**Kick-off: six-axis industrial robot arm, 30 kg**

Our customer supplies machine builders, who fit a jointed arm into their own cells for machine loading, grinding, welding and press work. They need one arm that goes on a floor or hangs from a ceiling without changes, and that arrives ready to bolt down and plug in. Plan for 300 a year.

What it has to do:

- Carry 30 kg, gripper included, with the load's centre 100 mm in front of the tool face, in any pose.
- Reach 1347 mm from the upright axis to the wrist centre.
- Travel: waist ±150°, shoulder 210°, elbow 210°, forearm roll ±145°, wrist bend ±90°, tool roll ±320°.
- Speed: 145°/s on the three main axes, 130°/s on the wrist bend, 225°/s on both rolls.
- Return to a taught point within ±0.05 mm.
- Cycle all day, usually short of full stretch.

Limits and surroundings:

- Mass 230 kg. Folded for shipping, no higher than 1.25 m.
- 220 V, 50 Hz; 6350 W of motors in all. The control cabinet stands apart, and its leads must unplug at the robot's base.
- Dust, chips and splashing coolant: IP54, 0 to 45 °C.
- Tool face to ISO 9409-1-63-4-M6. Grippers need 24 V, 2 A and six signals close to the wrist.

Safety and upkeep:

- With the power off, the arm stays where it is with its load, and still knows its position when power returns.
- If a main axis overruns, something solid must stop it and hold the drive's full torque.
- A builder's fitter must be able to set every axis to zero again after changing a motor.

Processes and suppliers are open.

---

**What the load asks of each axis**

The worst pose has shoulder, elbow, wrist and load in one level line. The payload alone then puts 30 × 9.81 × 1.476 = 434 N m on J2 and 30 × 9.81 × 1.016 = 299 N m on J3. With the links I estimate 857 and 430 N m. The wrist bend holds 30 × 9.81 × 0.358 = 105 N m, about 113 with the wrist's own weight. The forearm roll holds the same when the wrist is bent sideways.

**Getting the reach, and still folding**

1. *Link lengths.* J2 stands 230 ahead of J1 and 570 up; the upper arm is 460. The forearm's line lies 220 above J3, and the wrist is 620 along it: 230 + 460 + √(220² + 620²) = 1348 mm.
2. *A raised elbow.* An elbow with J4 in line with J3 is simpler, but J3's input gear fills that line. Raised 220, the J4 motor fits under the forearm's axis: 220 − 75.7 belt centres − 40 half motor = 104, just outside the J3 grease room's wall at 101.
3. *An arm on one side.* A forked upper arm would carry the load without tilt, but its second leg would have to span J2's motor, which reaches 274 mm to the far side. With a single arm, J2's reducer takes the tilt in its own angular contact bearings.

**Holding weight, either way up**

4. *No balancer.* A spring on J2 would relieve the motor on a floor, but on a ceiling it would push with the weight. The motors hold everything.
5. *Main gears.* J1 to J3 get cycloidal reducers, whose own angular contact bearings carry the tilting load. Allowing a fifth for losses:

| Axis | Needs, N m | Motor gives, N m | Reducer rated, N m |
|---|---|---|---|
| J1 | no weight | 9.55 × 111 × 0.8 = 848 | 1078 |
| J2 | 857 | 12.7 × 111 × 0.8 = 1128 | 1078 |
| J3 | 430 | 6.37 × 105 × 0.8 = 535 | 412 |
| J4 | 113 | 2.39 × 116.64 × 0.8 = 223 | 118 |
| J5 | 113 | 1.27 × 200 × 0.8 = 203 | 137 |
| J6 | load on its axis | 0.64 × 120 × 0.8 = 61 | 52 |

J1's motor on J2 would give 848, under the load, so J2 has a longer stack in the same frame. J1 only accelerates: 2100 N m peak on about 160 kg m² (estimate) reaches full speed in 0.2 s.

6. *J3's reducer is small on purpose.* The next size, 222 across, does not go into the 210 elbow boss, and a larger boss would lift J4 and the whole forearm. It bears 104% of its rating at full stretch. That costs life, not hold: at each start and stop such a gear may bear 2.5 × 412 = 1030 N m.

**A wrist that lets its wires through**

7. *Motors in the forearm.* Driving J5 and J6 by coaxial shafts from the elbow would fill the bore that the wires need. J4 is a hollow strain wave unit, belt-driven, with an acetal sleeve of 30 bore for five leads. They are clamped 450 mm apart, so ±162° twists them 162 / 0.45 = 360° a metre, which the cable allows.
8. *J5.* A 2 to 1 belt drives a 100 to 1 strain wave set. A preloaded crossed roller ring, 80 × 96 × 8, holds the wrist without play. Its two clamps stand 0.2 off their faces, so they bear on the ring alone. A 90 × 115 ball bearing shares the radial load.
9. *J6.* Motor and gear lie on the tool axis. Rated at 52 N m, J6 by itself could hold 30 kg 177 mm off that axis.

**Iron below, aluminium above**

10. *Castings.* The bodies are hollow, with grease rooms and curved walls; as weldments they would need many plates and sealed seams. At 300 a year I sand cast them. Pedestal (cast iron), turret and upper arm (ductile iron) are stiff where mass matters least. From the elbow out everything cast is A356, since J2 and J3 lift it. Castings mostly get 1.5° draft and 3 mm of stock on machined faces.
11. *J2's joint.* Twelve M12 carry 2100 N m by friction: 2100 / 0.816 = 2.6 kN each, or 21 kN of clamping at a friction of 0.12. A tightened M12 of class 12.9 gives about 70.

**Leads round a solid waist**

12. J1's centre is taken by its input gear, so the leads go outside. Two conduits, 42 and 28 across, lie in free turns of 1456 and 1333 mm in the open pedestal and wind as J1 swings. I work their bend radius out at about three diameters, still to be tested. An acetal guide keeps them off the casting's edge.
13. Latching connectors on the base's junction box take the cabinet's leads. Two lithium cells keep the encoders' turn counts. A socket on the forearm serves the gripper.

**Stops and zero marks**

14. J1 to J3 meet hardened 20 mm pins in polyurethane sleeves, or, at one end of J3, a padded block. J1 to J5 have paired slots, 8 wide, and J6 a pin hole, for a gauge.

**Making**

- Sand cast and milled: pedestal, turret, upper arm, elbow housing and cover, neck, forearm, side covers, wrist body.
- Turned: waist ring, J6 adapter, tool flange, the rings, input cover and input shaft round J5, cable sleeve. The outside bearing seats on support ring, trunnion and input shaft are ground.
- Laser-cut, some bent: box parts, brackets, J4 motor plate, J3 stop block, bearing cap, zero plates.
- Milled: stop dog, J4 stop, J5 motor plate, tension block, user box, conduit guide.
- Die-cut: gaskets and the felt dust ring.
- Etched and populated: the battery board.
- Bought: motors with brakes and encoders, reducers, bearings, belts, pulleys, seals, fittings, connectors.

**Assembly and service**

1. Screw the waist ring to the pedestal; set on the turret with its J1 reducer and dog; screw the carrier from below, on a trestle.
2. Fit the J1 motor, then J2's reducer and motor, then the upper arm.
3. Build the elbow on a bench and bolt it on; add neck and sleeve.
4. Build forearm and wrist on a bench. Press the J6 dowel into the bare gear, so that the force misses the wrist's bearings.
5. Join the forearm; fit the junction box, conduits and leads; close the covers; grease and zero.

Main motors come off by four screws each. The arm must be propped first, since J2's and J3's brakes go with their motors. A screw-on lock for either joint must come with the robot; its seats have to be worked out. Changing the J4 belt means drawing back the wrist's five leads.

**Check against the brief**

- Payload: the torques of J1, J2, J4, J5 and J6 are enough by calculation, J4's with only 4% in hand (118 − 105 leaves 13 N m for the wrist's own weight, estimated at 8 and still to be weighed); the tilting load on the J4 and J6 units' bearings is to be tested. J3's is enough too, as its motor gives 535 N m for 430, but at full stretch its gear works 4% above the 412 N m that it bears for 6000 h at 15 rpm. Working only there, at a mean 5.5 rpm, it lasts an estimated 6000 × 15 / 5.5 × (412 / 430)^(10/3) = 14,000 h. Starts and stops, at up to 1000 N m, shorten that; the life over a whole working cycle has to be worked out.
- Reach: met, 1348 mm.
- Travel: met: ±166°, 232°, 220°, ±162°, ±105°, ±360°. J2's full swing needs the elbow opened, and J3's the upper arm raised.
- Speed: the motors' top speeds allow at least 163, 162, 173, 257, 148 and 250°/s, with the motors of J4 to J6 at their 5000 rpm limit or within 1% of it. With full load it is to be tested: at full stretch and 145°/s J2 needs 857 × 2.53 / 0.8 = 2.7 kW for a moment, above its motor's rated 2 kW, and J3 430 × 2.53 / 0.8 = 1.4 kW, above 1 kW. First the motors' torque curves must show 9.7 N m at 2680 rpm and 5.1 at 2540.
- Repeatability: to be tested.
- Cycling all day: to be tested.
- Mass: missed. The links' estimated masses add up to 85 + 82 + 43 + 27 + 13 + 7 = 257 kg. The pedestal must become A356 too, with thicker walls; its saving, strength and stiffness have to be worked out.
- Folded height: met, 1113 mm.
- Supply: met, 6350 W at 220 V.
- IP54 and temperature: to be tested.
- Tool face, gripper supply, unplugging at the base: met, by four M6 on a 63 circle round a 40 pilot; 24 V, 2 A and six signals on eight poles, 172 mm behind the wrist's axis; and two latching connectors.
- Floor or ceiling: the foot has holes for four M20; hanging from a ceiling is to be tested.
- Power off: met. The brakes hold 16 × 111 = 1776 N m on J2 and 8 × 105 = 840 on J3, for 857 and 430; 3.2 × 116.64 = 373 on J4 and 1.5 × 200 = 300 on J5, for 113 each. The cells keep the encoders' counts for about 2 × 2400 mAh / 1 mA = 4800 h. J4's and J5's brakes act through belts, so a broken belt lets that axis drop. As on other belt-driven wrists, both belts must be inspected and changed at set intervals, with the load off and the wrist propped; the intervals have to be found by test.
- Stops: to be tested. The elbow's lug has a yield of 165 MPa and may see at most 165 / 1.5 = 110. With a root 29° wide it would see an estimated 150, so the root is 44° wide, half as much again, and the lug gains more further out: 150 / 1.5 = 100 MPa. J3 still has 10° of travel to spare. A strike at full speed exceeds the reducers' shock rating. That stays open: deeper buffers, for which J1 to J3 have travel to spare, must bring the blow below it. Stops and reducer must still be inspected after a strike.
- Zeroing: missed. The slots and the pin hole are there; the gauge is still to be designed.
- 300 a year: the processes suit it; not costed.

**Open points**

Not yet in the model that follows:

- Joint locks, zeroing gauge: no release without them.
- Deeper stop buffers for J1 to J3: to be sized before release.
- Aluminium pedestal: this holds up release too, as the mass misses the brief.

design.py (build123d, millimetres) builds the pieces and their assembly, and ends with product, the parts list, where each made piece names the folder of its shop programs. Its other words: bodies: what moves as one, the first standing still; joins: how the copies of a body hold; joints: a tree, each at 0 in the pose drawn; couples: gears, screws, belts and cables; cables: drawn only; order: each copy with the way it comes from, and how far; show: about six seconds of the product at work; stands: false if it is held, hung or bolted down; mounted: what a wall, door or bench holds; yearly: how many are made in a year; spec: the ratings, loads, sizes and flows of such a product; drives: what moves each axis; tools: tool points with their payload; unit: two parts of one bought reducer or screw; tolerances: datums, sizes and fits that matter, by piece. Part 1 of 5:

FILE: design.py
"""Six-axis industrial robot arm: 30 kg payload, 1347 mm reach, floor or ceiling mounted."""
import functools
import math
from typing import NamedTuple

from build123d import *


# ---- Axes
SHOULDER_X, SHOULDER_Z = 230, 570  # J2, ahead of J1 and above the floor
ARM_LENGTH = 460  # J2 to J3
ELBOW_RISE = 220  # J3 to the line of J4
FOREARM_LENGTH = 620  # from there to J5
WRIST_LENGTH = 258  # J5 to the tool face
ARM_ANGLE, FOREARM_ANGLE, WRIST_ANGLE = 155.5, 3.5, 1  # the folded transport pose: two from level, the wrist from plumb

# ---- Shop sizes
DRAFT, STOCK, LEAD_IN = 1.5, 3, 0.6  # foundry draft, machining stock, chamfer of a seat
PLAY, WIDE_PLAY = 0.04, 0.12  # off a spigot in a bored seat or one that centres a gear, and in any other milled one over 100
PITCH = {3: 0.5, 4: 0.7, 5: 0.8, 6: 1, 8: 1.25, 10: 1.5, 12: 1.75, 14: 2, 16: 2}
CLEAR = {3: 3.4, 4: 4.5, 5: 5.5, 6: 6.6, 8: 9, 10: 11, 12: 13.5, 14: 15.5}
HEAD = {3: 5.5, 4: 7, 5: 8.5, 6: 10, 8: 13, 10: 16, 12: 18, 14: 21}  # ISO 4762
SOCKET = {3: 2.5, 4: 3, 5: 4, 6: 5, 8: 6, 10: 8, 12: 10, 14: 12}
CORD, GLAND_DEPTH, GLAND_WIDTH = 2, 1.6, 2.7  # O-rings round a spigot, squeezed by a fifth
FACE_CORD, FACE_GROOVE = 3, (4, 2.3)  # O-rings in a face, and the width and depth of their groove
WASHER = {5: (5.3, 10, 1), 8: (8.4, 16, 1.6)}  # ISO 7089, under the heads that bear on aluminium
EARTH_WASHER = 0.6
PIN_PRESS = 0.02  # a hole that holds its pin for good is reamed so much under size, P7
ZERO_SLOT = 8  # each axis has a pair of these, or of pin holes, which a gauge lines up in the transport pose
ZERO_BOLTS = [(-11.5, 0), (11.5, 0)]  # of the slotted plates on pedestal, forearm and wrist
SEALING_RING = {10: 1, 20: 1.5}  # copper, under the grease plugs
UP = (Align.CENTER, Align.CENTER, Align.MIN)


class Seat(NamedTuple):
    """A round machined face or bore, cut down to its floor."""
    name: str
    floor: Plane
    d: float
    height: float
    cored: float = 0  # the hole that is there before the cut
    fit: bool = False  # H7, with a lead-in at its mouth
    spigot: float = 0  # what is left standing in the middle


class Flat(NamedTuple):
    """A machined face or pocket within corners (x, y, radius)."""
    name: str
    floor: Plane
    corners: list
    height: float


class Bow(NamedTuple):
    """A milled slot along an arc about its floor's origin."""
    name: str
    floor: Plane
    radius: float
    middle: float
    sweep: float
    width: float
    height: float


class Holes(NamedTuple):
    """Like holes, down from a face; a counterbore rises from that face."""
    name: str
    face: Plane
    at: list
    d: float
    depth: float
    pitch: float = 0  # of a tapped hole
    pilot: float = 0  # the tapping drill's depth
    counterbore: tuple = ()  # diameter, height
    reamed: bool = False


def tapped(name, face, at, size, depth, pitch=0):
    pitch = pitch or PITCH[size]
    return Holes(name, face, at, size, depth, pitch, depth + math.ceil(2.5 * pitch))


def spigot_for(seat):
    return seat - (PLAY if seat <= 100 else WIDE_PLAY)


def tapping_drill(holes):
    return round(holes.d - holes.pitch, 1)


def passing(name, face, at, size, depth, counterbore=()):
    return Holes(name, face, at, CLEAR[size], depth, counterbore=counterbore)


def reamed(name, face, at, d, depth):
    return Holes(name, face, at, d, depth, reamed=True)


def zero_slot(face, angle, radius):
    return Flat("Zero slot", Plane(face.offset(-ZERO_SLOT).location * Rot(0, 0, angle)), oblong(radius, radius + 14, -ZERO_SLOT / 2, ZERO_SLOT / 2, 2.25), ZERO_SLOT)


def zero_threads(pad):
    return tapped("Zero plate", pad, ZERO_BOLTS, 4, 6.5)


def gland(floor, spigot):
    return Seat("O-ring gland", floor.offset(-GLAND_DEPTH), spigot + 2 * GLAND_WIDTH, GLAND_DEPTH, spigot)


def level(z, way=1, at=(0, 0)):
    return Plane((*at, z), x_dir=(1, 0, 0), z_dir=(0, 0, way))


def side(y, way, at=(0, 0)):
    return Plane((at[0], y, at[1]), x_dir=(1, 0, 0), z_dir=(0, way, 0))


def end(x, way, at=(0, 0)):
    return Plane((x, *at), x_dir=(0, way, 0), z_dir=(way, 0, 0))


def polar(radius, angle):
    return radius * math.cos(math.radians(angle)), radius * math.sin(math.radians(angle))


def bolt_circle(d, count, start=0):
    return [polar(d / 2, start + 360 * k / count) for k in range(count)]


def four(x, y):
    return [(x, y), (-x, y), (-x, -y), (x, -y)]


def oblong(x0, x1, y0, y1, radius, front=None):
    front = radius if front is None else front
    return [(x0, y0, radius), (x1, y0, front), (x1, y1, front), (x0, y1, radius)]


def outline(corners, plane=Plane.XY):
    """A face within corners (x, y) or (x, y, radius)."""
    points, edges, last, first = [Vector(c[0], c[1]) for c in corners], [], None, None
    for k, corner in enumerate(corners):
        tip, radius = points[k], corner[2] if len(corner) > 2 else 0
        back, ahead = (points[k - 1] - tip).normalized(), (points[(k + 1) % len(points)] - tip).normalized()
        half = math.acos(back.dot(ahead)) / 2
        start, stop = tip + back * (radius / math.tan(half)), tip + ahead * (radius / math.tan(half))
        if last is None:
            first = start
        elif (start - last).length > 1e-6:
            edges.append(Edge.make_line(last, start))
        if radius:
            edges.append(Edge.make_three_point_arc(start, tip + (back + ahead).normalized() * (radius / math.sin(half) - radius), stop))
        last = stop
    if (first - last).length > 1e-6:
        edges.append(Edge.make_line(last, first))
    face = Face(Wire(edges))
    return plane * (face if face.normal_at().Z > 0 else -face)


def turned(profile, plane=Plane.XY):
    """A body of revolution about the plane's normal, from corners (radius, height)."""
    return plane * Solid.revolve(outline(profile, Plane.XZ), 360, Axis.Z)


def bow_face(f, width):
    with BuildSketch() as slot:
        with BuildLine(mode=Mode.PRIVATE) as path:
            CenterArc((0, 0), f.radius, f.middle - f.sweep / 2, f.sweep)
        SlotArc(path.wire(), width)
    return f.floor * slot.face()


def cutters(f):
    """What a seat, a flat, a bow or a group of holes takes away."""
    if isinstance(f, Bow):
        return [Solid.extrude(bow_face(f, f.width), f.floor.z_dir * f.height)]
    if isinstance(f, Flat):
        return [Solid.extrude(outline(f.corners, f.floor), f.floor.z_dir * f.height)]
    if isinstance(f, Seat):
        r, inner = f.d / 2, f.spigot / 2
        mouth = [(r, f.height - LEAD_IN), (r + LEAD_IN, f.height)] if f.fit else [(r, f.height)]
        return [turned([(inner, 0), (r, 0), *mouth, (inner, f.height)], f.floor)]
    top = [(0, f.counterbore[1]), (f.counterbore[0] / 2, f.counterbore[1]), (f.counterbore[0] / 2, 0)] if f.counterbore else [(0, 0)]
    tip = [(tapping_drill(f) / 2, -f.depth), (tapping_drill(f) / 2, -f.pilot), (0, -f.pilot)] if f.pitch else [(0, -f.depth)]
    hole = turned([*top, (f.d / 2, 0), (f.d / 2, -f.depth), *tip])
    return [place * hole for place in places(f)]


def machine(*features):
    """Cuts the seats and flats, then the holes, into the part that is being built."""
    for holes in (False, True):
        if cuts := [cut for f in features if isinstance(f, Holes) == holes for cut in cutters(f)]:
            add(cuts, mode=Mode.SUBTRACT)


def places(holes, frame=Location(), lift=0):
    """Where each hole of a group lies, or the head of its screw."""
    return [frame * holes.face.location * Pos(x, y, lift) for x, y in holes.at]


# ---- Servo motors, each with a holding brake and an absolute encoder
class Servo(NamedTuple):
    square: float
    length: float
    flange: float
    pilot: float
    pilot_height: float
    circle: float
    screw: int
    shaft: float
    reach: float
    key: float
    brake: float
    cap: float
    plug: float


SERVO_2000 = Servo(130, 195, 12, 110, 6, 145, 8, 22, 55, 6, 42, 30, 23)
# J2 and J3 hold the arm's weight, so they have the frame's long-stack motors, which give their power at 1500 rpm
SERVO_2000_LONG = SERVO_2000._replace(length=225)
SERVO_1000 = SERVO_2000._replace(length=180)
SERVO_750 = Servo(80, 135, 8, 70, 3, 90, 6, 19, 35, 6, 32, 25, 12)
SERVO_400 = Servo(60, 128, 7, 50, 3, 70, 5, 14, 30, 5, 32, 24, 12)
SERVO_200 = SERVO_400._replace(length=106)
SOCKET_HEIGHT = 10


# ---- Cycloidal reducers of the 110E and 40E sizes: z = 0 is the flange's seat, the output looks up
class Cycloid(NamedTuple):
    d: float
    flange: float
    circle: float
    count: int
    screw: int
    body: float
    back: float
    carrier: float
    face: float
    bolt: int
    bolts: tuple
    cranks: int
    crank_circle: float
    crank_bore: float
    o_ring: float


CYCLOID_110 = Cycloid(244, 25, 226, 12, 10, 204, 14, 180, 50, 12,
                      tuple(polar(r, a + b) for a in (60, 180, 300) for r, b in ((73, -16), (73, 0), (73, 16), (53, 0))), 3, 104, 40, 164)
CYCLOID_40 = Cycloid(190, 22, 175, 16, 8, 156, 12, 136, 47, 14, tuple(polar(47, a + b) for a in (90, 270) for b in (-34, 0, 34)), 2, 84, 28, 116)
CASE_START = 15  # first screw of each case ring
CARRIER_RECESS = 5  # a carrier's pilot in what it drives
PINION_D, PINION_FROM, PINION_TO = 26, 62, 78  # input gear, from the motor's face
MOTOR_TO_SEAT = 94


# ---- Strain wave units: z = 0 is the flange's seat, the output looks up
class Wave(NamedTuple):
    d: float
    flange: tuple
    circle: float
    count: int
    screw: int
    body: float
    span: tuple
    output: float
    face: float
    bolt_circle: float
    bolts: int
    bolt: int
    thread: float
    core: float


WAVE_32 = Wave(147, (0, 11), 132, 12, 5, 115, (-32.5, 24), 97, 28, 72, 12, 5, 7.5, 44)
WAVE_20 = Wave(93, (0, 10), 82, 8, 5, 72, (-8, 32), 56, 38, 28, 6, 6, 10, 40)
WAVE_32_BORE, WAVE_32_TAIL, WAVE_32_INPUT_D, WAVE_32_INPUT_CIRCLE, WAVE_32_INPUT_THREAD = 36, 39.5, 54, 45, 4.5
J4_DOWEL_R, J4_DOWEL_TURN, J6_DOWEL_R, J6_DOWEL_TURN = WAVE_32.bolt_circle / 2, 15, 22, 30
J4_DOWEL, J6_DOWEL, OUTPUT_DOWEL = [polar(J4_DOWEL_R, J4_DOWEL_TURN)], [polar(J6_DOWEL_R, J6_DOWEL_TURN)], (5, 12)  # half in the output, half in what it drives
DOWEL_SLOT = (6, OUTPUT_DOWEL[0] + PLAY, 7)  # radial, so that the dowel only clocks what the pilot centres


def dowel_slot(name, face, radius, turn):
    length, width, depth = DOWEL_SLOT
    return Flat(name, Plane(face.location * Rot(0, 0, turn) * Pos(radius, 0, -depth)), oblong(-length / 2, length / 2, -width / 2, width / 2, OUTPUT_DOWEL[0] / 2), depth)


# ---- Strain wave component set of size 32 for J5: z = 0 is the circular spline's seat, the cup hangs below
SPLINE_D, SPLINE_WIDTH, SPLINE_BOLTS = 110, 14, bolt_circle(100, 12, 15)
CUP_D, CUP_WALL, CUP_DEPTH, CUP_BOSS, CUP_BORE, CUP_BOLTS = 81, 1.5, 24, (52, 3), 26, bolt_circle(40, 8)
GENERATOR_HUB = (31, 6)  # it looks into the cup


# ---- P-clips: the screw stands at the origin, the loop lies along y
class Clip(NamedTuple):
    d: float
    wall: float
    reach: float
    width: float
    foot: float
    screw: int


# ---- Toothed belts, HTD 5M
BELT_PITCH = 5
J4_TEETH, J4_BELT_TEETH, J4_BELT_WIDTH, J4_CENTRES = (25, 36), 61, 15, 75.7
J4_BELT_X, J5_BELT_Y = 123.5, -97.5
J5_TEETH, J5_BELT_TEETH, J5_BELT_WIDTH, J5_CENTRES = (20, 40), 105, 9, 186.8

# ---- Pedestal
FOOT_X, FOOT_HEIGHT, PEDESTAL_TOP, IRON_WALL = 47, 48, 328, 12
FOOT_QUARTER = [(188, 62, 20), (252, 128, 14), (198, 230, 26), (106, 230, 20), (102, 172, 8)]
COLUMN_BACK, COLUMN_CORNER, COLUMN_FRONT, COLUMN_HALF, COLUMN_TOP = -112, 142, 217, 184, 228
CROWN_X, CROWN_R, CROWN_PLATE = 28, 179, 25
SOLE_OPENING_X, SOLE_OPENING_R = 36, 128
THROAT_X, THROAT_ROUND = 31, 5  # the opening in which the conduits swing
THROAT = [(-200, 306), (-55, 268, 300), (THROAT_X, 243, 22), (THROAT_X, 122, 22), (-55, 70, 120), (-95, FOOT_HEIGHT), (-200, FOOT_HEIGHT)]
EYE_AT, EYE_SEAT, EYE_TURN = (42, 280), 173, 40
RING_D, RING_THICK, RING_SPIGOT, RING_CIRCLE = 290, 18, 190, 262
J1_STOP_X = 168
STOP_PIN, STOP_DEPTH, STOP_SLEEVE = (20, 40), 26, (38, 13)  # a hardened pin in a reamed hole, under a polyurethane sleeve
TRAY_BOLTS = [(-122, -78), (-122, 78)]
CLAMP_BOLTS_Z, CLAMP_BOLTS_Y, CLAMP_PAD = (193, 215), -172, (17, 22, 46)
PEDESTAL_ZERO = zero_threads(end(202.5, 1, (0, 316)))
TERMINAL_THREAD = tapped("Earth terminal", end(233, 1, (0, 20)), [(0, 0)], 6, 12)
PEDESTAL_UNDER = [
    Flat("Sole", level(0, -1, (FOOT_X, 0)), oblong(-280, 280, -255, 255, 45), STOCK),
    Holes("Floor bolts M20", level(0, -1, (FOOT_X, 0)), four(167, 195), 22, FOOT_HEIGHT),
    Holes("Floor dowels", level(0, -1, (FOOT_X, 0)), four(134, 204), 12, FOOT_HEIGHT),
    Holes("Jacking screws", level(0, -1, (FOOT_X, 0)), [(206, 148), (206, -148)], 16, FOOT_HEIGHT)]
RING_THREADS = tapped("Waist ring", level(PEDESTAL_TOP), bolt_circle(RING_CIRCLE, 12, 15), 10, 17)
J1_STOP_HOLE = reamed("J1 stop", level(PEDESTAL_TOP), [(J1_STOP_X, 0)], STOP_PIN[0] - PIN_PRESS, STOP_DEPTH)
PEDESTAL_ABOVE = [
    Seat("Top", level(PEDESTAL_TOP, 1, (CROWN_X, 0)), 2 * CROWN_R + 4, STOCK),
    Seat("Waist ring pilot", level(PEDESTAL_TOP - CROWN_PLATE - 1), RING_SPIGOT, CROWN_PLATE + 1, RING_SPIGOT - 2 * STOCK, True),
    RING_THREADS, J1_STOP_HOLE]
PEDESTAL_SIDES = [[Seat("Eye bolt seat", side(way * EYE_SEAT, way, EYE_AT), 34, 8),
                   tapped("Eye bolt", side(way * EYE_SEAT, way, EYE_AT), [(0, 0)], 12, 24)] for way in (-1, 1)]
PEDESTAL_FRONT = [Flat("Zero plate pad", PEDESTAL_ZERO.face, oblong(-40, 40, -11, 20, 9), STOCK), Seat("Earth terminal", TERMINAL_THREAD.face, 20, STOCK)]
TRAY_THREADS = tapped("Box tray", level(FOOT_HEIGHT), TRAY_BOLTS, 8, 16)
PEDESTAL_EARTH = tapped("Earth", level(FOOT_HEIGHT), [(-165, 122)], 5, 10)
CLAMP_THREADS = tapped("Conduit bracket", end(THROAT_X, -1), [(-CLAMP_BOLTS_Y, z) for z in CLAMP_BOLTS_Z], 5, 12)

# ---- Turret
J1_SEAT = PEDESTAL_TOP + RING_THICK - CARRIER_RECESS + CYCLOID_110.face
J1_MOTOR_Z, J1_MOTOR_TURN = J1_SEAT + MOTOR_TO_SEAT, 70
SKIRT_Z, DRUM_R, NOSE_Z, NOSE_FRONT, WEB_BACK = 348, 150, 343, 209, 82
RING_FACE_Y, ARM_Y = -70, -90  # both case rings, and the upper arm's inner face
J2_SEAT_Y = RING_FACE_Y + CYCLOID_110.flange
J2_MOTOR_Y = J2_SEAT_Y + MOTOR_TO_SEAT
SHOULDER_R, SHOULDER_FAR, WEB_NEAR, LUG_Y = 138, 36, 64, -87
SHOULDER = (SHOULDER_X, SHOULDER_Z)
J1_UNIT, J2_UNIT = level(J1_SEAT, -1), side(J2_SEAT_Y, -1, SHOULDER)
J1_MOTOR_PAD = Plane(Pos(0, 0, J1_MOTOR_Z) * Rot(0, 0, J1_MOTOR_TURN))
J2_MOTOR_PAD = Plane(side(J2_MOTOR_Y, 1, SHOULDER).location * Rot(0, 0, 180))
DOG_X, DOG_WIDTH, DOG_BOLTS = -136, 30, (398, 360)  # it is let into the drum's back
# The folded robot hangs upright from a two-leg sling that passes the forearm on either side. A leg of 1580 takes the eye on the turret's far side, and one of 1440
# the pedestal's near eye, which is screwed into the upper arm for the lift. On the pedestal the eyes lash the robot down and turn it over.
TURRET_EYE, TURRET_EYE_BOSS = (60, 135), 20
BRANCH_AT = Pos(-62, 100, J1_MOTOR_Z) * Rot(0, 0, 45)  # the bracket at which the conduits of J1 and J2 end
ANGLE_FOOT, ANGLE_HALF, BRANCH_BOLTS, BRANCH_HOLES = 40, 25, [(28, -14), (28, 14)], (32, 80)
HANGER_BOLTS = [(-100, -12), (-100, 12)]
PLUG_RADIUS, MOTOR_BOSS = 76, (24, 26)  # grease plugs beside the motors, and the bosses that keep the motors' threads blind


def case_threads(unit, size):
    return tapped("Reducer case", unit, bolt_circle(size.circle, size.count, CASE_START), size.screw, 20)


def motor_threads(pad, servo, depth):
    return tapped("Motor", pad, bolt_circle(servo.circle, 4, 45), servo.screw, depth)


def grease_ports(pad, *angles):
    return tapped("Grease plugs", pad, [polar(PLUG_RADIUS, a) for a in angles], 10, 22, 1)


def cycloid_seats(unit, size, recess):
    return [Seat("Case recess", unit, size.d + 4, recess, size.d - 2),
            Seat("Case seat", unit, size.d - 2, STOCK, size.body - 2 * STOCK),
            Seat("Case pilot", unit.offset(-30), size.body, 30, size.body - 2 * STOCK, True),
            gland(unit, size.body), case_threads(unit, size)]


def face_groove(floor, size):
    """Closes the open output face of a cycloidal reducer."""
    return Seat("O-ring groove", floor.offset(-FACE_GROOVE[1]), size.o_ring - 1 + 2 * FACE_GROOVE[0], FACE_GROOVE[1], spigot=size.o_ring - 1)


def motor_seats(pad):
    return [Seat("Motor pilot", pad.offset(-22), SERVO_2000.pilot, 22, SERVO_2000.pilot - 2 * STOCK, True),
            gland(pad, SERVO_2000.pilot), motor_threads(pad, SERVO_2000, 15)]


J1_PORTS, J2_PORTS = grease_ports(J1_MOTOR_PAD, 90, 180), grease_ports(J2_MOTOR_PAD, 90, 270)
TURRET_UNDER = [
    Flat("Nose", level(NOSE_Z, -1), oblong(110, 250, -100, 100, 10), STOCK + 2),
    Seat("Skirt", level(SKIRT_Z, -1), 2 * DRUM_R + 4, SKIRT_Z - NOSE_Z + STOCK + 2, CYCLOID_110.d - 2),
    *cycloid_seats(J1_UNIT, CYCLOID_110, J1_SEAT - SKIRT_Z), zero_slot(level(SKIRT_Z, -1), -90, RING_D / 2 - 5), zero_slot(level(NOSE_Z, -1), 0, NOSE_FRONT - 8)]
HANGER_THREADS = tapped("Conduit hanger", level(J1_MOTOR_Z), HANGER_BOLTS, 6, 13)
BRANCH_THREADS = tapped("Branch bracket", Plane(BRANCH_AT), BRANCH_BOLTS, 5, 12)
TURRET_EYE_SEAT = Seat("Eye bolt seat", level(J1_MOTOR_Z - 2, 1, TURRET_EYE), 32, 2)
TURRET_EYE_THREAD = tapped("Eye bolt", TURRET_EYE_SEAT.floor, [(0, 0)], 12, 24)
TURRET_ABOVE = [Flat("Motor pad", Plane(Pos(0, 0, J1_MOTOR_Z) * Rot(0, 0, -90)), oblong(-190, 125, -150, WEB_BACK - 1, 40), STOCK + 2), *motor_seats(J1_MOTOR_PAD), J1_PORTS, HANGER_THREADS,
                BRANCH_THREADS, TURRET_EYE_SEAT, TURRET_EYE_THREAD]
TURRET_NEAR = [*cycloid_seats(J2_UNIT, CYCLOID_110, CYCLOID_110.flange), zero_slot(side(RING_FACE_Y, -1, SHOULDER), 90, SHOULDER_R)]
TURRET_FAR = [Seat("Motor pad", J2_MOTOR_PAD, 184, STOCK, SERVO_2000.pilot - 2 * STOCK), *motor_seats(J2_MOTOR_PAD), J2_PORTS]
DOG_THREADS = tapped("Stop dog", end(DOG_X, -1), [(0, z) for z in DOG_BOLTS], 10, 19)
TURRET_BACK = [Flat("Dog slot", DOG_THREADS.face, oblong(-DOG_WIDTH / 2, DOG_WIDTH / 2, 335, 417, 6.5), DRUM_R + DOG_X), DOG_THREADS]

# ---- Upper arm: x from J2 to J3, y toward its back, z out from the inner face
HUB_R, TIP_R, ARM_FLOOR, ARM_THICK, ARM_SHELL = 108, 77, 35, 64, 10
ARM_BACK_EDGE = [(110, 112), (268, 104), (380, 89)]
ARM_FRONT_EDGE = [(390, -61), (320, -50), (240, -46), (165, -51), (100, -67)]
ARM_SIDE_VIEW = [(-130, -10), (-130, 40), (72, ARM_THICK - 4, 8), (81, ARM_THICK, 8), (345, ARM_THICK, 200), (440, 41, 200), (560, 31), (560, -10)]
TROUGH_FLOOR = [(384, -50, 6), (378, -12, 30), (340, 20, 50), (180, 20, 80), (70, -46, 6), (70, 84, 6), (215, 62, 200), (350, 62, 200), (440, 74, 6), (560, 74, 6), (560, -100, 6), (440, -100, 6)]
TROUGH_BRIM = [(366, -62, 6), (348, -30, 30), (312, 0, 50), (192, 0, 80), (60, -78, 6), (60, 102, 6), (215, 80, 200), (350, 78, 200), (440, 92, 6), (570, 92, 6), (570, -116, 6), (420, -116, 6)]
DISH_R, DISH_FLOOR, RIB_TURN = 97, 27, 12
SADDLE_X, SADDLE_Y, SADDLE_SPAN = 212, 42, 62
ARM_POCKETS = [[(122, -40, 10), (212, -32, 10), (122, 92, 10)], [(138, 98, 10), (230, -28, 10), (230, 94, 10)],
               [(242, -26, 10), (326, 86, 10), (242, 93, 10)], [(256, -32, 10), (350, -42, 10), (350, 84, 10)]]
J2_BOLT_SEAT, J3_BOLT_SEAT = 20, 22
J2_STOP_AT, J3_STOP_AT, J3_BLOCK_BOLTS, J3_BLOCK_DOWELS, BLOCK_DOWEL = (143, -10), (339, -29), [(347, 78), (365, 78)], [(330, 78), (382, 76)], (12, 28)
J2_BOLTS = passing("J2 carrier", level(J2_BOLT_SEAT), CYCLOID_110.bolts, CYCLOID_110.bolt, J2_BOLT_SEAT - CARRIER_RECESS)
J3_BOLTS = passing("J3 carrier", level(J3_BOLT_SEAT, 1, (ARM_LENGTH, 0)), CYCLOID_40.bolts, CYCLOID_40.bolt, J3_BOLT_SEAT - CARRIER_RECESS, (25, 36))
ARM_PLUG_AT = [polar(50, -120), (ARM_LENGTH + 30, 0)]
ARM_PORTS = tapped("Grease plugs", level(DISH_FLOOR - 3), ARM_PLUG_AT, 20, DISH_FLOOR - 3 - CARRIER_RECESS, 1.5)._replace(counterbore=(31, 24))
SADDLE_THREADS = tapped("Saddle clamp", level(ARM_THICK - 2, 1, (SADDLE_X, SADDLE_Y)), [(0, -SADDLE_SPAN / 2), (0, SADDLE_SPAN / 2)], 6, 12)
CLUSTER = [(36, 0, 13), (76, -44, 13), (88, 0, 60), (76, 44, 13)]
BLANKS = [tapped("Blanking screws", level(z), at, 6, 12)._replace(counterbore=(11, ARM_THICK - z)) for z, at in ((56, [(91, -60), (90, 99)]), (39, [(371, -43)]))]
ARM_EARTH = tapped("Earth", level(ARM_FLOOR), [(170, 42)], 5, 10)
ARM_EYE_SEAT = Seat("Eye bolt seat", level(ARM_THICK - 2, 1, (200, -15)), 32, 2)
HUB_SPOTS = [Seat("Spot face", level(DISH_FLOOR - 3, 1, at), 17, 6) for at in ((2, -77), (12, 39), (4, 64))]
ARM_OUTER = [
    *[Bow("Bolt kidney", level(ARM_FLOOR - 6, 1, (ARM_LENGTH, 0)), 47, a, 68, 29, 24) for a in (90, 270)], *BLANKS, ARM_EARTH,
    *[Flat("Bolt cluster", Plane(Pos(0, 0, J2_BOLT_SEAT) * Rot(0, 0, a)), CLUSTER, 50) for a in (60, 180, 300)], J2_BOLTS, J3_BOLTS, ARM_PORTS,
    Flat("Saddle pad", level(ARM_THICK - 2, 1, (SADDLE_X, SADDLE_Y)), oblong(-12, 12, -42, 42, 9), 3), SADDLE_THREADS,
    *HUB_SPOTS, ARM_EYE_SEAT, tapped("Eye bolt", ARM_EYE_SEAT.floor, [(0, 0)], 12, 24),
    tapped("Dress pack", level(ARM_THICK - 2), [(194, 91)], 10, 14)._replace(counterbore=(18, 2)),
    tapped("Dress pack", level(ARM_THICK), [(242, -33), (241, 94), (340, 86)], 8, 12)]
STOP_HOLES = reamed("Stop pins", level(0, -1), [(x, -y) for x, y in (J2_STOP_AT, J3_STOP_AT)], STOP_PIN[0] - PIN_PRESS, STOP_DEPTH)
BLOCK_THREADS = tapped("J3 stop block", level(0, -1), [(x, -y) for x, y in J3_BLOCK_BOLTS], 8, 17)
BLOCK_HOLES = reamed("Block dowels", level(0, -1), [(x, -y) for x, y in J3_BLOCK_DOWELS], BLOCK_DOWEL[0] - PIN_PRESS, BLOCK_DOWEL[1] / 2)
ARM_PILOTS, J3_ZERO = [level(CARRIER_RECESS, -1, (x, 0)) for x in (0, ARM_LENGTH)], 229  # where the elbow's zero slot lies
ARM_INNER = [
    Flat("Inner face", level(0, -1), oblong(-150, 585, -150, 150, 45), STOCK),
    Seat("J2 pilot", ARM_PILOTS[0], CYCLOID_110.carrier, CARRIER_RECESS, fit=True), Seat("J3 pilot", ARM_PILOTS[1], CYCLOID_40.carrier, CARRIER_RECESS, fit=True),
    *map(face_groove, ARM_PILOTS, (CYCLOID_110, CYCLOID_40)), STOP_HOLES, BLOCK_THREADS, BLOCK_HOLES,
    zero_slot(level(0, -1), ARM_ANGLE - 90, HUB_R - 6), zero_slot(level(0, -1, (ARM_LENGTH, 0)), ARM_ANGLE - FOREARM_ANGLE - J3_ZERO, TIP_R - 5)]

# ---- Elbow: J3 at the origin, x along the forearm
ALU_WALL, ELBOW_R, ELBOW_FAR = 7, 105, 66
J3_SEAT_Y = RING_FACE_Y + CYCLOID_40.flange
J3_UNIT, J3_MOTOR_PAD = side(J3_SEAT_Y, -1), Plane(side(J3_SEAT_Y + MOTOR_TO_SEAT - 2, 1).location * Rot(0, 0, 135))
J4_LINE = (0, ELBOW_RISE)
J4_FLANGE_R, J4_FLANGE_BACK, J4_FLANGE_FRONT, J4_SEAT_X = 83, 186, 206, 184
J4_UNIT = end(J4_SEAT_X, 1, J4_LINE)
J4_PLATE_X, PLATE_THICK, J4_PLATE_BOLTS = 106, 8, [(46, 213), (46, 233), (-46, 213), (-46, 233)]
# Sections of the goose neck: a point on its back, a point in its throat, half its width, and how full it is
GOOSE_NECK = [((196, 300), (196, 140), 80, 2), ((160, 301), (174, 135), 80, 2.1), ((116, 299), (157, 124), 79, 2.4), ((62, 282), (142, 109), 77, 2.8),
              ((6, 256), (130, 93), 74, 3), ((-31, 219), (121, 77), 70, 3), ((-52, 176), (114, 60), 67, 3), ((-68, 126), (108, 43), 64, 3),
              ((-81, 72), (100, 25), 62, 3), ((-90, 16), (90, 6), 60, 3)]
SEAM_X, SEAM_Z, SEAM_SLOPE = 68, 175, 27  # the rear cover's joint: upright, then sloping
SEAM_R = 30  # the joint's corner, round which the side walls carry the forearm
SEAM_RUN_OUT = SEAM_R * math.tan(math.radians(45 - SEAM_SLOPE / 2))
SEAM = Plane(Pos(SEAM_X, 0, SEAM_Z) * Rot(0, -SEAM_SLOPE, 0))
COVER_BOLTS, COVER_EAR = [(-82, -56), (-82, 56), (-152, 0)], 8
PORT_AT, PORT_Y, PORT_HALF, PORT_BOLT, PORT_D, PORT_CORE, PORT_DEPTH = (104, 180), 84, 28, 22, 40, 34, 24
# The port's boss flares into the goose neck, and runs out toward the J4 flange: height, half width, upper front corner and corner radius
PORT_BOSS = [(58, PORT_HALF + 9, (94, 62), 14), (74, PORT_HALF + 5, (92, 60), 11), (PORT_Y + STOCK, PORT_HALF + 1, (PORT_HALF + 1, PORT_HALF + 1), 7)]
ZERO_LUGS = [(70, 92), (-88, -70)]  # on both flanges of J4
ELBOW_LUG, ELBOW_LUG_BACK = [(74, 70), (133, 55, 6), (143, 8, 6), (102, -1), (92, 36)], -52  # its inner edge is bent round the reducer's flange
LUG_BUTTRESS = [(74, 70), (103, 41, 6), (103, -1, 6), (93, -3), (87, 34)]  # its foot, on the parting: it leads the stop's blow past the thin rim into the reducer's seat
J3_PORTS = grease_ports(J3_MOTOR_PAD, 90, 270)
ELBOW_NEAR_PORT, ELBOW_FAR_PORT = side(-PORT_Y, -1, PORT_AT), side(PORT_Y, 1, PORT_AT)


def port_seats(port):
    return [Flat("Port pad", port, oblong(-45, 45, -45, 45, 11), STOCK), Seat("Port", port.offset(-PORT_DEPTH), PORT_D, PORT_DEPTH, PORT_CORE),
            tapped("Port fitting", port, four(PORT_BOLT, PORT_BOLT), 4, 9)]


ELBOW_NEAR = [*cycloid_seats(J3_UNIT, CYCLOID_40, CYCLOID_40.flange), *port_seats(ELBOW_NEAR_PORT), zero_slot(side(RING_FACE_Y, -1), J3_ZERO, ELBOW_R - 6)]
J3_LEAD_AT, J3_LEAD_BOLTS, J3_LEAD_HOLES = side(ELBOW_FAR, 1).location * Rot(0, 0, 140) * Pos(-23, -112), [(14, 19), (32, 19)], (99,)  # the bracket at which its conduit ends
J3_LEAD_THREADS = tapped("Lead bracket", Plane(J3_LEAD_AT), J3_LEAD_BOLTS, 5, 11)
ELBOW_FAR_SIDE = [Seat("Motor recess", J3_MOTOR_PAD, 174, 26, 166), Seat("Motor pad", J3_MOTOR_PAD, 166, STOCK, SERVO_1000.pilot - 2 * STOCK),
                  *motor_seats(J3_MOTOR_PAD), J3_PORTS, *port_seats(ELBOW_FAR_PORT), J3_LEAD_THREADS]
J4_THREADS = tapped("J4 unit", J4_UNIT, bolt_circle(WAVE_32.circle, WAVE_32.count, CASE_START), WAVE_32.screw, 15)
J4_STOP_BOLTS, J4_STOP_BASE, J4_POST, J4_SLEEVE = J4_THREADS.at[8:10], 6, (11, 20), (15, 7)  # a post on the unit's flange runs in a groove of the neck
J4_RECESS = WAVE_32.d + 3
ELBOW_FRONT = [
    Seat("Flange face", end(J4_FLANGE_FRONT, 1, J4_LINE), 190, STOCK + 2, J4_RECESS - 2 * STOCK),
    Seat("Unit recess", J4_UNIT, J4_RECESS, J4_FLANGE_FRONT - J4_SEAT_X, J4_RECESS - 2 * STOCK),
    Seat("Unit seat", J4_UNIT, J4_RECESS - 2 * STOCK, STOCK, WAVE_32.body - 2 * STOCK),
    Seat("Unit pilot", J4_UNIT.offset(-34), WAVE_32.body, 34, WAVE_32.body - 2 * STOCK, True), J4_THREADS,
    zero_slot(end(J4_FLANGE_FRONT, 1, J4_LINE), 90, J4_FLANGE_R + 2)]
J4_PLATE_THREADS = tapped("Motor plate", end(J4_PLATE_X, -1), J4_PLATE_BOLTS, 5, 12)
ELBOW_BACK = [Flat("Cover joint", end(SEAM_X, -1), oblong(-100, 100, SEAM_Z + SEAM_RUN_OUT, 320, 8), STOCK + 1),
              Flat("Plate ledges", end(J4_PLATE_X, -1), oblong(-57, 57, 196, 247, 9), STOCK), J4_PLATE_THREADS]
COVER_THREADS = tapped("Rear cover", SEAM, COVER_BOLTS, 4, 10)
ELBOW_SLOPE = [Flat("Cover joint", SEAM, oblong(-200, -SEAM_RUN_OUT, -100, 100, 8), STOCK + 1), COVER_THREADS]
COVER_SCREWS = passing("Cover screws", SEAM.offset(COVER_EAR), COVER_BOLTS, 4, COVER_EAR + 1, (8.5, 68))
COVER_SCALLOPS = [Flat("Scallop", Plane(SEAM.location * Pos(x, y, COVER_EAR + STOCK) * Rot(0, 0, math.copysign(90, y))), [(-5.5, -5.5, 5), (16, -6.5), (16, 6.5), (-5.5, 5.5, 5)], 70)
                  for x, y in COVER_BOLTS[:2]]  # cast, for the screws at its sides

# ---- Neck: on the line of J4, x as in the elbow
NECK_BACK, NECK_FLANGE, NECK_WAIST_R, NECK_SQUARE, NECK_FRONT, NECK_SPIGOT = 209, 231, 64, 294, 306, 116
FOREARM_HALF_WIDTH, FOREARM_HALF_HEIGHT, CORNER_BOLTS = 77, 68, four(65, 57)
J4_OUTPUT_X, NECK_WEB_X = J4_SEAT_X + WAVE_32.face, 224
SLEEVE_D, SLEEVE_BORE, SLEEVE_LENGTH, SLEEVE_FLANGE, SLEEVE_BOLTS = 34, 30, 132, (56, 3), bolt_circle(47, 3)  # it reaches well past the pulley's screws
SLEEVE_THREADS = tapped("Cable sleeve", end(NECK_WEB_X, 1), SLEEVE_BOLTS, 3, 6)
DUST_RING = (J4_RECESS, 2 * J4_FLANGE_R - 3, 4)  # felt, squeezed by a quarter
J4_BOLTS = passing("J4 output", end(NECK_WEB_X, 1), bolt_circle(WAVE_32.bolt_circle, WAVE_32.bolts), WAVE_32.bolt, NECK_WEB_X - J4_OUTPUT_X)
NECK_BOLTS = passing("Forearm", end(NECK_SQUARE, -1), CORNER_BOLTS, 8, NECK_FRONT - NECK_SQUARE)
J4_GROOVE = Bow("Stop groove", end(NECK_BACK + J4_SLEEVE[1], -1), WAVE_32.circle / 2, 270, 326, J4_SLEEVE[0] + 2, J4_SLEEVE[1])
NECK_DOWEL = dowel_slot("J4 dowel slot", end(J4_OUTPUT_X, -1), J4_DOWEL_R, 180 - J4_DOWEL_TURN)
NECK_REAR = [
    Seat("Rear face", end(NECK_BACK, -1), 190, STOCK + 2), Seat("Output pilot", end(J4_OUTPUT_X, -1), WAVE_32.output, J4_OUTPUT_X - NECK_BACK, fit=True),
    Seat("Shaft recess", end(J4_OUTPUT_X + 2, -1), WAVE_32.core + 3, 2), Seat("Sleeve seat", end(NECK_WEB_X + 5, -1), SLEEVE_D, NECK_WEB_X + 3 - J4_OUTPUT_X, fit=True),
    J4_GROOVE, zero_slot(end(NECK_BACK, -1), 90, J4_FLANGE_R + 2), J4_BOLTS._replace(face=end(J4_OUTPUT_X, -1), depth=J4_BOLTS.depth + STOCK), NECK_DOWEL]
NECK_UNDERCUT = Seat("Screw seats", end(NECK_SQUARE, -1), 220, 5, spigot=150)
NECK_AHEAD = [
    Seat("Spigot's end", end(NECK_FRONT + 4, 1), 220, STOCK + 2, 90), Seat("Front face", end(NECK_FRONT, 1), 220, 4, spigot=spigot_for(NECK_SPIGOT)),
    Seat("Screw seat", end(NECK_WEB_X, 1), 86, STOCK, SLEEVE_D), passing("Forearm", end(NECK_FRONT, 1), CORNER_BOLTS, 8, NECK_FRONT - NECK_SQUARE)]

# ---- Forearm and its covers: J5 at the origin
FOREARM_BACK, FORK_ROOT, FORK_HALF, DECK_Y = NECK_FRONT - FOREARM_LENGTH, -140, 55, 66
COVER_BACK, COVER_HALF, COVER_HEIGHT, COVER_WALL, RIM, GASKET, GASKET_SET = -282, 67, 33, 4, 9.5, 1.5, 1.2
SIDE_BOLT_R = 62.5
SIDE_BOLTS = [*[(x, way * SIDE_BOLT_R) for x in (-264, -102) for way in (1, -1)], (SIDE_BOLT_R, 0)]
BELT_DECK_Y, BELT_DECK_THICK, J5_PLATE_THICK = 73, 12, 12
J5_UNIT, TRUNNION_FLANGE, TRUNNION_BORE, TRUNNION_END = side(-67, -1), (114, 4), 85, -28  # the circular spline's seat, and the tube round the cup
TRUNNION_SEAT = J5_UNIT.offset(-TRUNNION_FLANGE[1])
J5_MOTOR_X, J5_PLATE_BOLTS, TENSION_X, TENSION_BOLTS = -J5_CENTRES, four(24, 42), -244, [(0, 16), (0, -16)]
# A preloaded crossed roller ring RA8008, clamped at both its rings, holds the wrist without play; a 6818 on the gear's side shares the radial load
BEARING, BEARING_SHOULDERS, NEAR_BEARING = (80, 96, 8), (84, 91), (90, 115, 13)
NIP, TRUNNION_PLAY = 0.2, 0.02  # each clamp stands so far off its face, so that it bears on the ring alone
BEARING_Y = FOREARM_HALF_WIDTH + NIP - BEARING[2]
CAP_D, CAP_THREADS = 114, tapped("Bearing cap", side(FOREARM_HALF_WIDTH, 1), bolt_circle(104, 8, 22.5), 3, 8)
J5_BUFFER, J5_BUFFER_Z = (20, 25), 52  # in the fork's root
LEAD_CLIP, LEAD_CLIP_X = Clip(12, 2.3, 13.5, 12, 1.8, 5), -110  # one at each end of the J6 leads' spiral
LOOM_CLIP, LOOM_CLIP_AT = LEAD_CLIP._replace(d=16, reach=14.5), (-259, 14)  # one at each end of the five leads that twist with J4
BAND, BAND_BEND, BAND_EAR, BAND_HOLE, LINER_WIDTH = 0.8, 1.5, 6, 5.3, 14.4  # their steel band and rubber liner
LINERS = {LEAD_CLIP: (5.93, 289), LOOM_CLIP: (7, 294)}  # its straight run and its arc
LOOM_CLIP_THREAD = tapped("Loom clip", side(-BELT_DECK_Y, -1, LOOM_CLIP_AT), [(0, LOOM_CLIP.reach)], LOOM_CLIP.screw, BELT_DECK_THICK)
LEAD_CLIP_THREAD = tapped("Lead clip", side(DECK_Y, 1), [(LEAD_CLIP_X, -LEAD_CLIP.reach)], LEAD_CLIP.screw, DECK_Y - FORK_HALF)
USER_X, USER_PAD, USER_BOLTS = -203, 69.5, four(37, 26)
DECK = oblong(COVER_BACK + RIM, COVER_HALF - RIM + 0.5, RIM - COVER_HALF - 0.5, COVER_HALF - RIM + 0.5, 14, COVER_HALF - RIM + 0.5)
FAR_DECK = oblong(COVER_BACK + RIM, -60, RIM - COVER_HALF - 0.5, COVER_HALF - RIM + 0.5, 14)
J5_THREADS = tapped("J5 set", TRUNNION_SEAT, SPLINE_BOLTS, 5, -TRUNNION_SEAT.origin.Y - FORK_HALF)
J5_PLATE_THREADS = tapped("Motor plate", side(-BELT_DECK_Y, -1, (J5_MOTOR_X, 0)), J5_PLATE_BOLTS, 5, BELT_DECK_THICK)
TENSION_THREADS = tapped("Tension block", side(-BELT_DECK_Y, -1, (TENSION_X, 0)), TENSION_BOLTS, 5, BELT_DECK_THICK)
J5_BUFFER_THREADS = tapped("J5 buffers", end(FORK_ROOT, 1), [(0, -J5_BUFFER_Z), (0, J5_BUFFER_Z)], 6, 8)
SIDE_THREADS = [tapped("Cover", side(way * FOREARM_HALF_WIDTH, way), SIDE_BOLTS, 4, 11) for way in (-1, 1)]
SIDE_LANDS = [Flat("Cover land", side(way * FOREARM_HALF_WIDTH, way), oblong(FOREARM_BACK - 45, 110, -110, 110, 42), STOCK) for way in (-1, 1)]

FOREARM_NEAR = [SIDE_LANDS[0], Flat("Belt deck", side(-BELT_DECK_Y, -1), DECK, FOREARM_HALF_WIDTH - BELT_DECK_Y),
                Seat("Trunnion recess", TRUNNION_SEAT, TRUNNION_FLANGE[0] + 1, BELT_DECK_Y + TRUNNION_SEAT.origin.Y, NEAR_BEARING[0] - 2 * STOCK),
                Seat("Trunnion pilot", side(1 - FORK_HALF, -1), NEAR_BEARING[0], J5_THREADS.depth + 1, NEAR_BEARING[0] - 2 * STOCK, True),
                J5_THREADS, J5_PLATE_THREADS, TENSION_THREADS, LOOM_CLIP_THREAD, SIDE_THREADS[0]]
FOREARM_FAR = [SIDE_LANDS[1], Flat("Cable deck", side(DECK_Y, 1), FAR_DECK, FOREARM_HALF_WIDTH - DECK_Y),
               Seat("Bearing shoulder", side(FORK_HALF - 1, 1), BEARING_SHOULDERS[1], FOREARM_HALF_WIDTH - FORK_HALF + 1, BEARING[1] - 12),
               Seat("Bearing seat", side(BEARING_Y, 1), BEARING[1], FOREARM_HALF_WIDTH - BEARING_Y, BEARING_SHOULDERS[1], True), CAP_THREADS, LEAD_CLIP_THREAD, SIDE_THREADS[1]]
NECK_THREADS = tapped("Neck", end(FOREARM_BACK, -1), CORNER_BOLTS, 8, 20)
FOREARM_REAR = [Flat("Root face", end(FOREARM_BACK, -1), oblong(-125, 125, -115, 115, 42), STOCK + 2),
                Seat("Neck pilot", end(FOREARM_BACK + 6, -1), NECK_SPIGOT, 6, 100, True), NECK_THREADS]
USER_THREADS = tapped("User box", level(USER_PAD, 1, (USER_X, 0)), USER_BOLTS, 4, 11)
FOREARM_ZERO = zero_threads(level(USER_PAD, 1, (0, -66)))
FOREARM_PADS = [Flat("User box pad", level(USER_PAD), oblong(USER_X - 66, USER_X + 66, -66, 66, 0), STOCK), Flat("Zero plate pad", level(USER_PAD), oblong(-50, 45, -110, -32, 0), STOCK + 1)]
FOREARM_TOP = [Holes("User cable", level(USER_PAD), [(USER_X - 14, 0)], 20, 14), USER_THREADS, FOREARM_ZERO]
SIDE_SCREW_SEAT = 14
SIDE_SCREWS = passing("Cover screws", level(SIDE_SCREW_SEAT), SIDE_BOLTS, 4, SIDE_SCREW_SEAT + STOCK)
SIDE_COVER_OUTER = [*[Flat("Screw notch", Plane(Pos(x, y, SIDE_SCREW_SEAT) * Rot(0, 0, math.copysign(90, y) if y else 0)), oblong(-4.5, 16, -4.5, 4.5, 4.5), 16) for x, y in SIDE_BOLTS], SIDE_SCREWS]
SIDE_COVER_INNER = [Flat("Joint face", level(0, -1), oblong(COVER_BACK - 45, 110, -110, 110, 42), STOCK), Seat("Room for the J5 set", level(9, -1), TRUNNION_FLANGE[0] + 2, 9, 100)]

# ---- Wrist: J5 at the origin, the tool down z
WRIST_HUB_R, WRIST_HALF, BARREL_R, COLLAR_R, COLLAR_TOP, COLLAR_FACE, BARREL_BORE = 65, 53, 51, 59, -113, -130, 90
J5_OUTPUT_Y, WRIST_WEB_Y, WRIST_WINDOW = J5_UNIT.origin.Y + CUP_DEPTH, -26, 54
NEAR_BEARING_Y, WRIST_BOSS_D = J5_UNIT.origin.Y - TRUNNION_END, CUP_BOSS[0] + 4
ADAPTER_D, ADAPTER_STEP, ADAPTER_NOSE_D, J6_SEAT_Z, ADAPTER_CIRCLE = 120, -157, 96, -188, 107
J6_UNIT, J6_MOTOR_PAD = level(J6_SEAT_Z, -1), level(ADAPTER_STEP)
CUP_THREADS = tapped("Flexspline", side(J5_OUTPUT_Y, -1), CUP_BOLTS, 8, WRIST_WEB_Y - J5_OUTPUT_Y)
SUPPORT_THREADS = tapped("Support ring", side(WRIST_HALF, 1), bolt_circle(64, 6, 30), 4, 13)
WRIST_NEAR = [Seat("Hub face", side(-WRIST_HALF, -1), 2 * WRIST_HUB_R + 4, STOCK, NEAR_BEARING[1] - 2 * STOCK), Seat("Boss face", CUP_THREADS.face, WRIST_BOSS_D + 8, STOCK),
              Seat("Bearing seat", side(NEAR_BEARING_Y, -1), NEAR_BEARING[1], WRIST_HALF + NEAR_BEARING_Y, fit=True, spigot=WRIST_BOSS_D),
              Seat("Inner ring's relief", side(NEAR_BEARING_Y + 2, -1), NEAR_BEARING[1] - 8, 2, spigot=WRIST_BOSS_D),
              Seat("Clamp ring pilot", CUP_THREADS.face.offset(-5), CUP_BORE, 5, fit=True), zero_slot(side(-WRIST_HALF, -1), 90 + FOREARM_ANGLE + WRIST_ANGLE, WRIST_HUB_R - 5), CUP_THREADS]
WRIST_FAR = [Seat("Hub face", side(WRIST_HALF, 1), 2 * WRIST_HUB_R + 4, STOCK, WRIST_WINDOW - 2 * STOCK),
             Seat("Ring pilot", side(36, 1), WRIST_WINDOW, WRIST_HALF - 36, WRIST_WINDOW - 2 * STOCK, True), SUPPORT_THREADS]
WRIST_ZERO = zero_threads(Plane(end(WRIST_HUB_R + 2, 1, (-33, 0)).location * Rot(0, 0, 90)))
WRIST_PAD = Flat("Zero plate pad", WRIST_ZERO.face, oblong(-30, 30, -42, 18, 9), STOCK)
ADAPTER_THREADS = tapped("Adapter", level(COLLAR_FACE, -1), bolt_circle(ADAPTER_CIRCLE, 8, 22.5), 4, 10)
WRIST_UNDER = [Seat("Collar face", level(COLLAR_FACE, -1), 124, STOCK + 2, 80), Seat("Adapter pilot", level(COLLAR_FACE + 8, -1), BARREL_BORE + 4, 8, 84, True),
               gland(level(COLLAR_FACE, -1), BARREL_BORE + 4), ADAPTER_THREADS]

# ---- Turned pieces
RING_SCREWS = passing("Ring screws", level(7), RING_THREADS.at, 10, 7, (17.5, RING_THICK - 7))
RING_LIP = 6
J1_BOLTS = passing("J1 carrier", level(-RING_LIP, -1), CYCLOID_110.bolts, CYCLOID_110.bolt, RING_LIP + RING_THICK - CARRIER_RECESS)
RING_PORT = tapped("Grease drain", level(-RING_LIP, -1), ARM_PLUG_AT[:1], 20, J1_BOLTS.depth, 1.5)
RING_PILOT = level(RING_THICK - CARRIER_RECESS)
RING_ABOVE = [face_groove(RING_PILOT, CYCLOID_110), zero_slot(level(RING_THICK), 90, RING_D / 2 - 5), RING_SCREWS]
ADAPTER_BORE, ADAPTER_LIP = 86, 7
ADAPTER_SCREWS = passing("Wrist screws", level(COLLAR_FACE - 10, -1), ADAPTER_THREADS.at, 4, 10, (8, COLLAR_FACE - 10 - ADAPTER_STEP))
J6_THREADS = tapped("J6 unit", J6_UNIT, bolt_circle(WAVE_20.circle, WAVE_20.count, 22.5), WAVE_20.screw, 12)
J6_MOTOR_THREADS = motor_threads(J6_MOTOR_PAD, SERVO_200, 11)
J6_ZERO = reamed("Zero pin", level(ADAPTER_STEP, -1), [(0, -ADAPTER_CIRCLE / 2)], 6, 8)  # a gauge on the tool flange reaches into it
KEY_ACCESS_Z = -175
KEY_ACCESS = tapped("Key access", side(-ADAPTER_NOSE_D / 2, -1, (0, KEY_ACCESS_Z)), [(0, 0)], 6, 25)
TOOL_LENGTH = WRIST_LENGTH + J6_SEAT_Z - WAVE_20.face
TOOL_D, TOOL_NECK_D, TOOL_RIM, TOOL_LIP, TOOL_PILOT, TOOL_CIRCLE = 80, 76, 12, 3, (40, 6), 63  # ISO 9409-1-63-4-M6
J6_BOLTS = passing("J6 output", level(12), bolt_circle(WAVE_20.bolt_circle, WAVE_20.bolts), WAVE_20.bolt, 12, (10.5, TOOL_LENGTH - TOOL_PILOT[1] - 12))
TOOL_HOLES = [J6_BOLTS, tapped("Tool screws", level(TOOL_LENGTH), bolt_circle(TOOL_CIRCLE, 4, 45), 6, 12), reamed("Tool dowel", level(TOOL_LENGTH), [(TOOL_CIRCLE / 2, 0)], 6, 8)]
FLANGE_DOWEL = dowel_slot("J6 dowel slot", level(0, -1), J6_DOWEL_R, -J6_DOWEL_TURN)
SUPPORT_LIP, SUPPORT_WEB, SUPPORT_BORES, SUPPORT_LENGTH = 6, 9, (48, 73), 28
SPACER_D, SPACER_BORE, SPACER_NOSE, SPACER_LENGTH = 88, BEARING[0] + 0.1, 2, BEARING_Y - WRIST_HALF
SUPPORT_SCREWS = passing("Ring screws", level(SUPPORT_WEB), SUPPORT_THREADS.at, 4, SUPPORT_WEB - NIP)
WRIST_CLIP_THREAD, WRIST_CLIP_TURN = tapped("Lead clip", level(SUPPORT_WEB), [(-30, 0)], LEAD_CLIP.screw, SUPPORT_WEB - NIP), 150
CLIP_POST = (5, 8, 12, 8, 7)  # it lifts that clip toward the spiral: thread, width, height, stud and tapped depth
SLEEVE_SCREWS = passing("Sleeve screws", level(SLEEVE_FLANGE[1]), SLEEVE_BOLTS, 3, SLEEVE_FLANGE[1])
# Those round the J5 set stand in its frame
SPLINE_LIP, INPUT_FLANGE, INPUT_TOP, CLAMP_TOP, SHAFT_END = 2.5, 18, 24, -16, 38
INPUT_BEARING, INPUT_BEARING_Z, TAIL_BEARING = (15, 28, 7), 15.5, (10, 22, 6)  # 6902, which locates the shaft, and 6900
J5_PULLEY_Z = J5_UNIT.origin.Y - J5_BELT_Y
INPUT_KEYS = [(-3, 16), (24, 12)]  # where each begins, and its length
TRUNNION_SCREWS = passing("Set screws", level(0), SPLINE_BOLTS, 5, TRUNNION_FLANGE[1])
INPUT_SCREWS = passing("Set screws", level(INPUT_FLANGE), SPLINE_BOLTS, 5, INPUT_FLANGE - SPLINE_WIDTH)
CLAMP_SCREWS = passing("Cup screws", level(CLAMP_TOP), CUP_BOLTS, 8, CLAMP_TOP + CUP_DEPTH - CUP_BOSS[1])
KEYWAYS = [Flat("Keyway", end(SERVO_400.shaft / 2 - 3, 1, (0, low + length / 2)), oblong(-SERVO_400.key / 2, SERVO_400.key / 2, -length / 2, length / 2, SERVO_400.key / 2), 3) for low, length in INPUT_KEYS]

# ---- Milled pieces
SLOT_TRAVEL = 4
J4_MOTOR_Z = ELBOW_RISE - J4_CENTRES
J4_PLATE = [(-42, -41, 10), (42, -41, 10), (42, 46, 9), (54, 58, 9), (54, 100, 9), (30, 100, 5), (30, 52, 14), (-30, 52, 14), (-30, 100, 5), (-54, 100, 9), (-54, 58, 9), (-42, 46, 9)]
J5_PLATE = oblong(-43, 35, -49, 49, 5)
J4_SLOTS = [(x, z - J4_MOTOR_Z) for x, z in J4_PLATE_BOLTS]
J4_MOTOR_THREADS, J5_MOTOR_THREADS = (motor_threads(level(thick), servo, thick) for servo, thick in ((SERVO_750, PLATE_THICK), (SERVO_400, J5_PLATE_THICK)))
TENSION_SIZE, TENSION_RISE = (12, 44, 13), 8  # the bolt lies above the cover's land, where a key reaches it
J5_PULL = tapped("Tension bolt", end(J5_PLATE[0][0], -1, (0, J5_PLATE_THICK - TENSION_RISE)), [(0, 0)], 4, 13.5)
TENSION_SCREWS = passing("Block screws", level(TENSION_SIZE[2]), TENSION_BOLTS, 5, TENSION_SIZE[2])
TENSION_HOLE = passing("Tension bolt", end(-TENSION_SIZE[0] / 2, -1, (0, TENSION_RISE)), [(0, 0)], 4, TENSION_SIZE[0])
DOG_THICK, DOG_SEATS = DOG_WIDTH - PLAY, (4, 24)
DOG = [(11, 331, 1), (36, 331, 1), (36, 362), (24, 374), (14, 374, 6.5), (14, 410, 1), (0, 410, 1), (0, 349, 1), (11, 349, 6.5)]  # x out of the slot, y up; its toe clears the waist ring
DOG_SCREWS = [passing("Dog screws", end(seat, 1, (z, DOG_THICK / 2)), [(0, 0)], 10, seat, (17, rise)) for z, seat, rise in zip(DOG_BOLTS, DOG_SEATS, (10, 12))]
STOP_SCREW_SEAT, J3_BLOCK_THICK, J3_NOSE, J3_PAD = 5.5, 15, ((424, -100), (438, -117)), (20, 13, 5)  # under a polyurethane pad
# The nose is long enough to meet the elbow's lug flat, before the conduit's fitting meets the arm
J3_BLOCK = [(319, -88, 5), (333, -106, 5), (374, -107, 9), (384, -118, 5), (404, -112, 12), (*J3_NOSE[1], 1), J3_NOSE[0], (386, -64, 5), (319, -64, 5)]
J3_BLOCK_SCREWS = passing("Block screws", level(STOP_SCREW_SEAT), BLOCK_THREADS.at, 8, STOP_SCREW_SEAT, (14, J3_BLOCK_THICK - STOP_SCREW_SEAT))
J3_BLOCK_HOLES = reamed("Block dowels", level(J3_BLOCK_THICK), BLOCK_HOLES.at, BLOCK_DOWEL[0] + 0.1, J3_BLOCK_THICK)  # the dowels only take the blow, so the block slips on
J4_POST_AT = polar(WAVE_32.circle / 2, 270)
J4_STOP = [(*polar(74, 249), 3), *[polar(74, a) for a in (263, 277)], (*polar(74, 291), 3), (*polar(59, 292), 3), *[(*polar(59, a), 20) for a in (277, 263)], (*polar(59, 248), 3)]
J4_STOP_CUTS = [Seat("Shoulder", level(J4_STOP_BASE, 1, J4_POST_AT), 64, J4_POST[1] - J4_STOP_BASE, spigot=J4_POST[0]), passing("Unit screws", level(J4_STOP_BASE), J4_STOP_BOLTS, 5, J4_STOP_BASE)]
USER_SIZE, USER_FLANGE, USER_WALL, USER_ROUND = (62, 66, 36), (86, 5), 5, 8
USER_SCREWS = passing("Box screws", level(USER_FLANGE[1]), USER_BOLTS, 4, USER_FLANGE[1])
USER_SOCKET = Holes("User socket", end(USER_SIZE[0] / 2, 1, (0, 19)), [(0, 0)], 16, USER_WALL)
SOCKET_FLANGE, SOCKET_THICK, SOCKET_THREADS = oblong(-13, 13, -13, 13, 3), 3, tapped("Socket screws", USER_SOCKET.face, four(9.5, 9.5), 3, USER_WALL)

# ---- Junction box and brackets
THIN_SHEET, SHEET, BOX_SHEET, HANGER_SHEET = 2, 3, 4, 5  # each is bent to an inner radius of its thickness
BOX_BACK, BOX_FRONT, BOX_TOP, BOX_HALF, BOX_CHAMFER, TRAY_END = -350, -242, 169, 110, 44, -108
FRAME_WINDOW = oblong(-84, 84, 57, 161, 4)
TRAY_HALF = BOX_HALF - 2 * BOX_SHEET - 2
CONDUIT, THIN_CONDUIT, BRANCH_CONDUIT, CONDUIT_Z, CONDUIT_Y, THIN_CONDUIT_Y = 42, 28, 22, 90, -56, 30
FITTING_THREAD, FITTING_PLAY = {CONDUIT: 40, THIN_CONDUIT: 32, BRANCH_CONDUIT: 32}, 0.5
GLAND_LEADS, GLAND_LENGTH = ((9, -3.5), (6, 5.5)), 24  # a motor's two leads, and where each lies in the gland that closes its conduit
FORK_STEM, FORK_KNEE, FORK_SPLAY, FORK_ARM = (36, 26), 14, 20, 52  # the Y-piece of the thin conduit
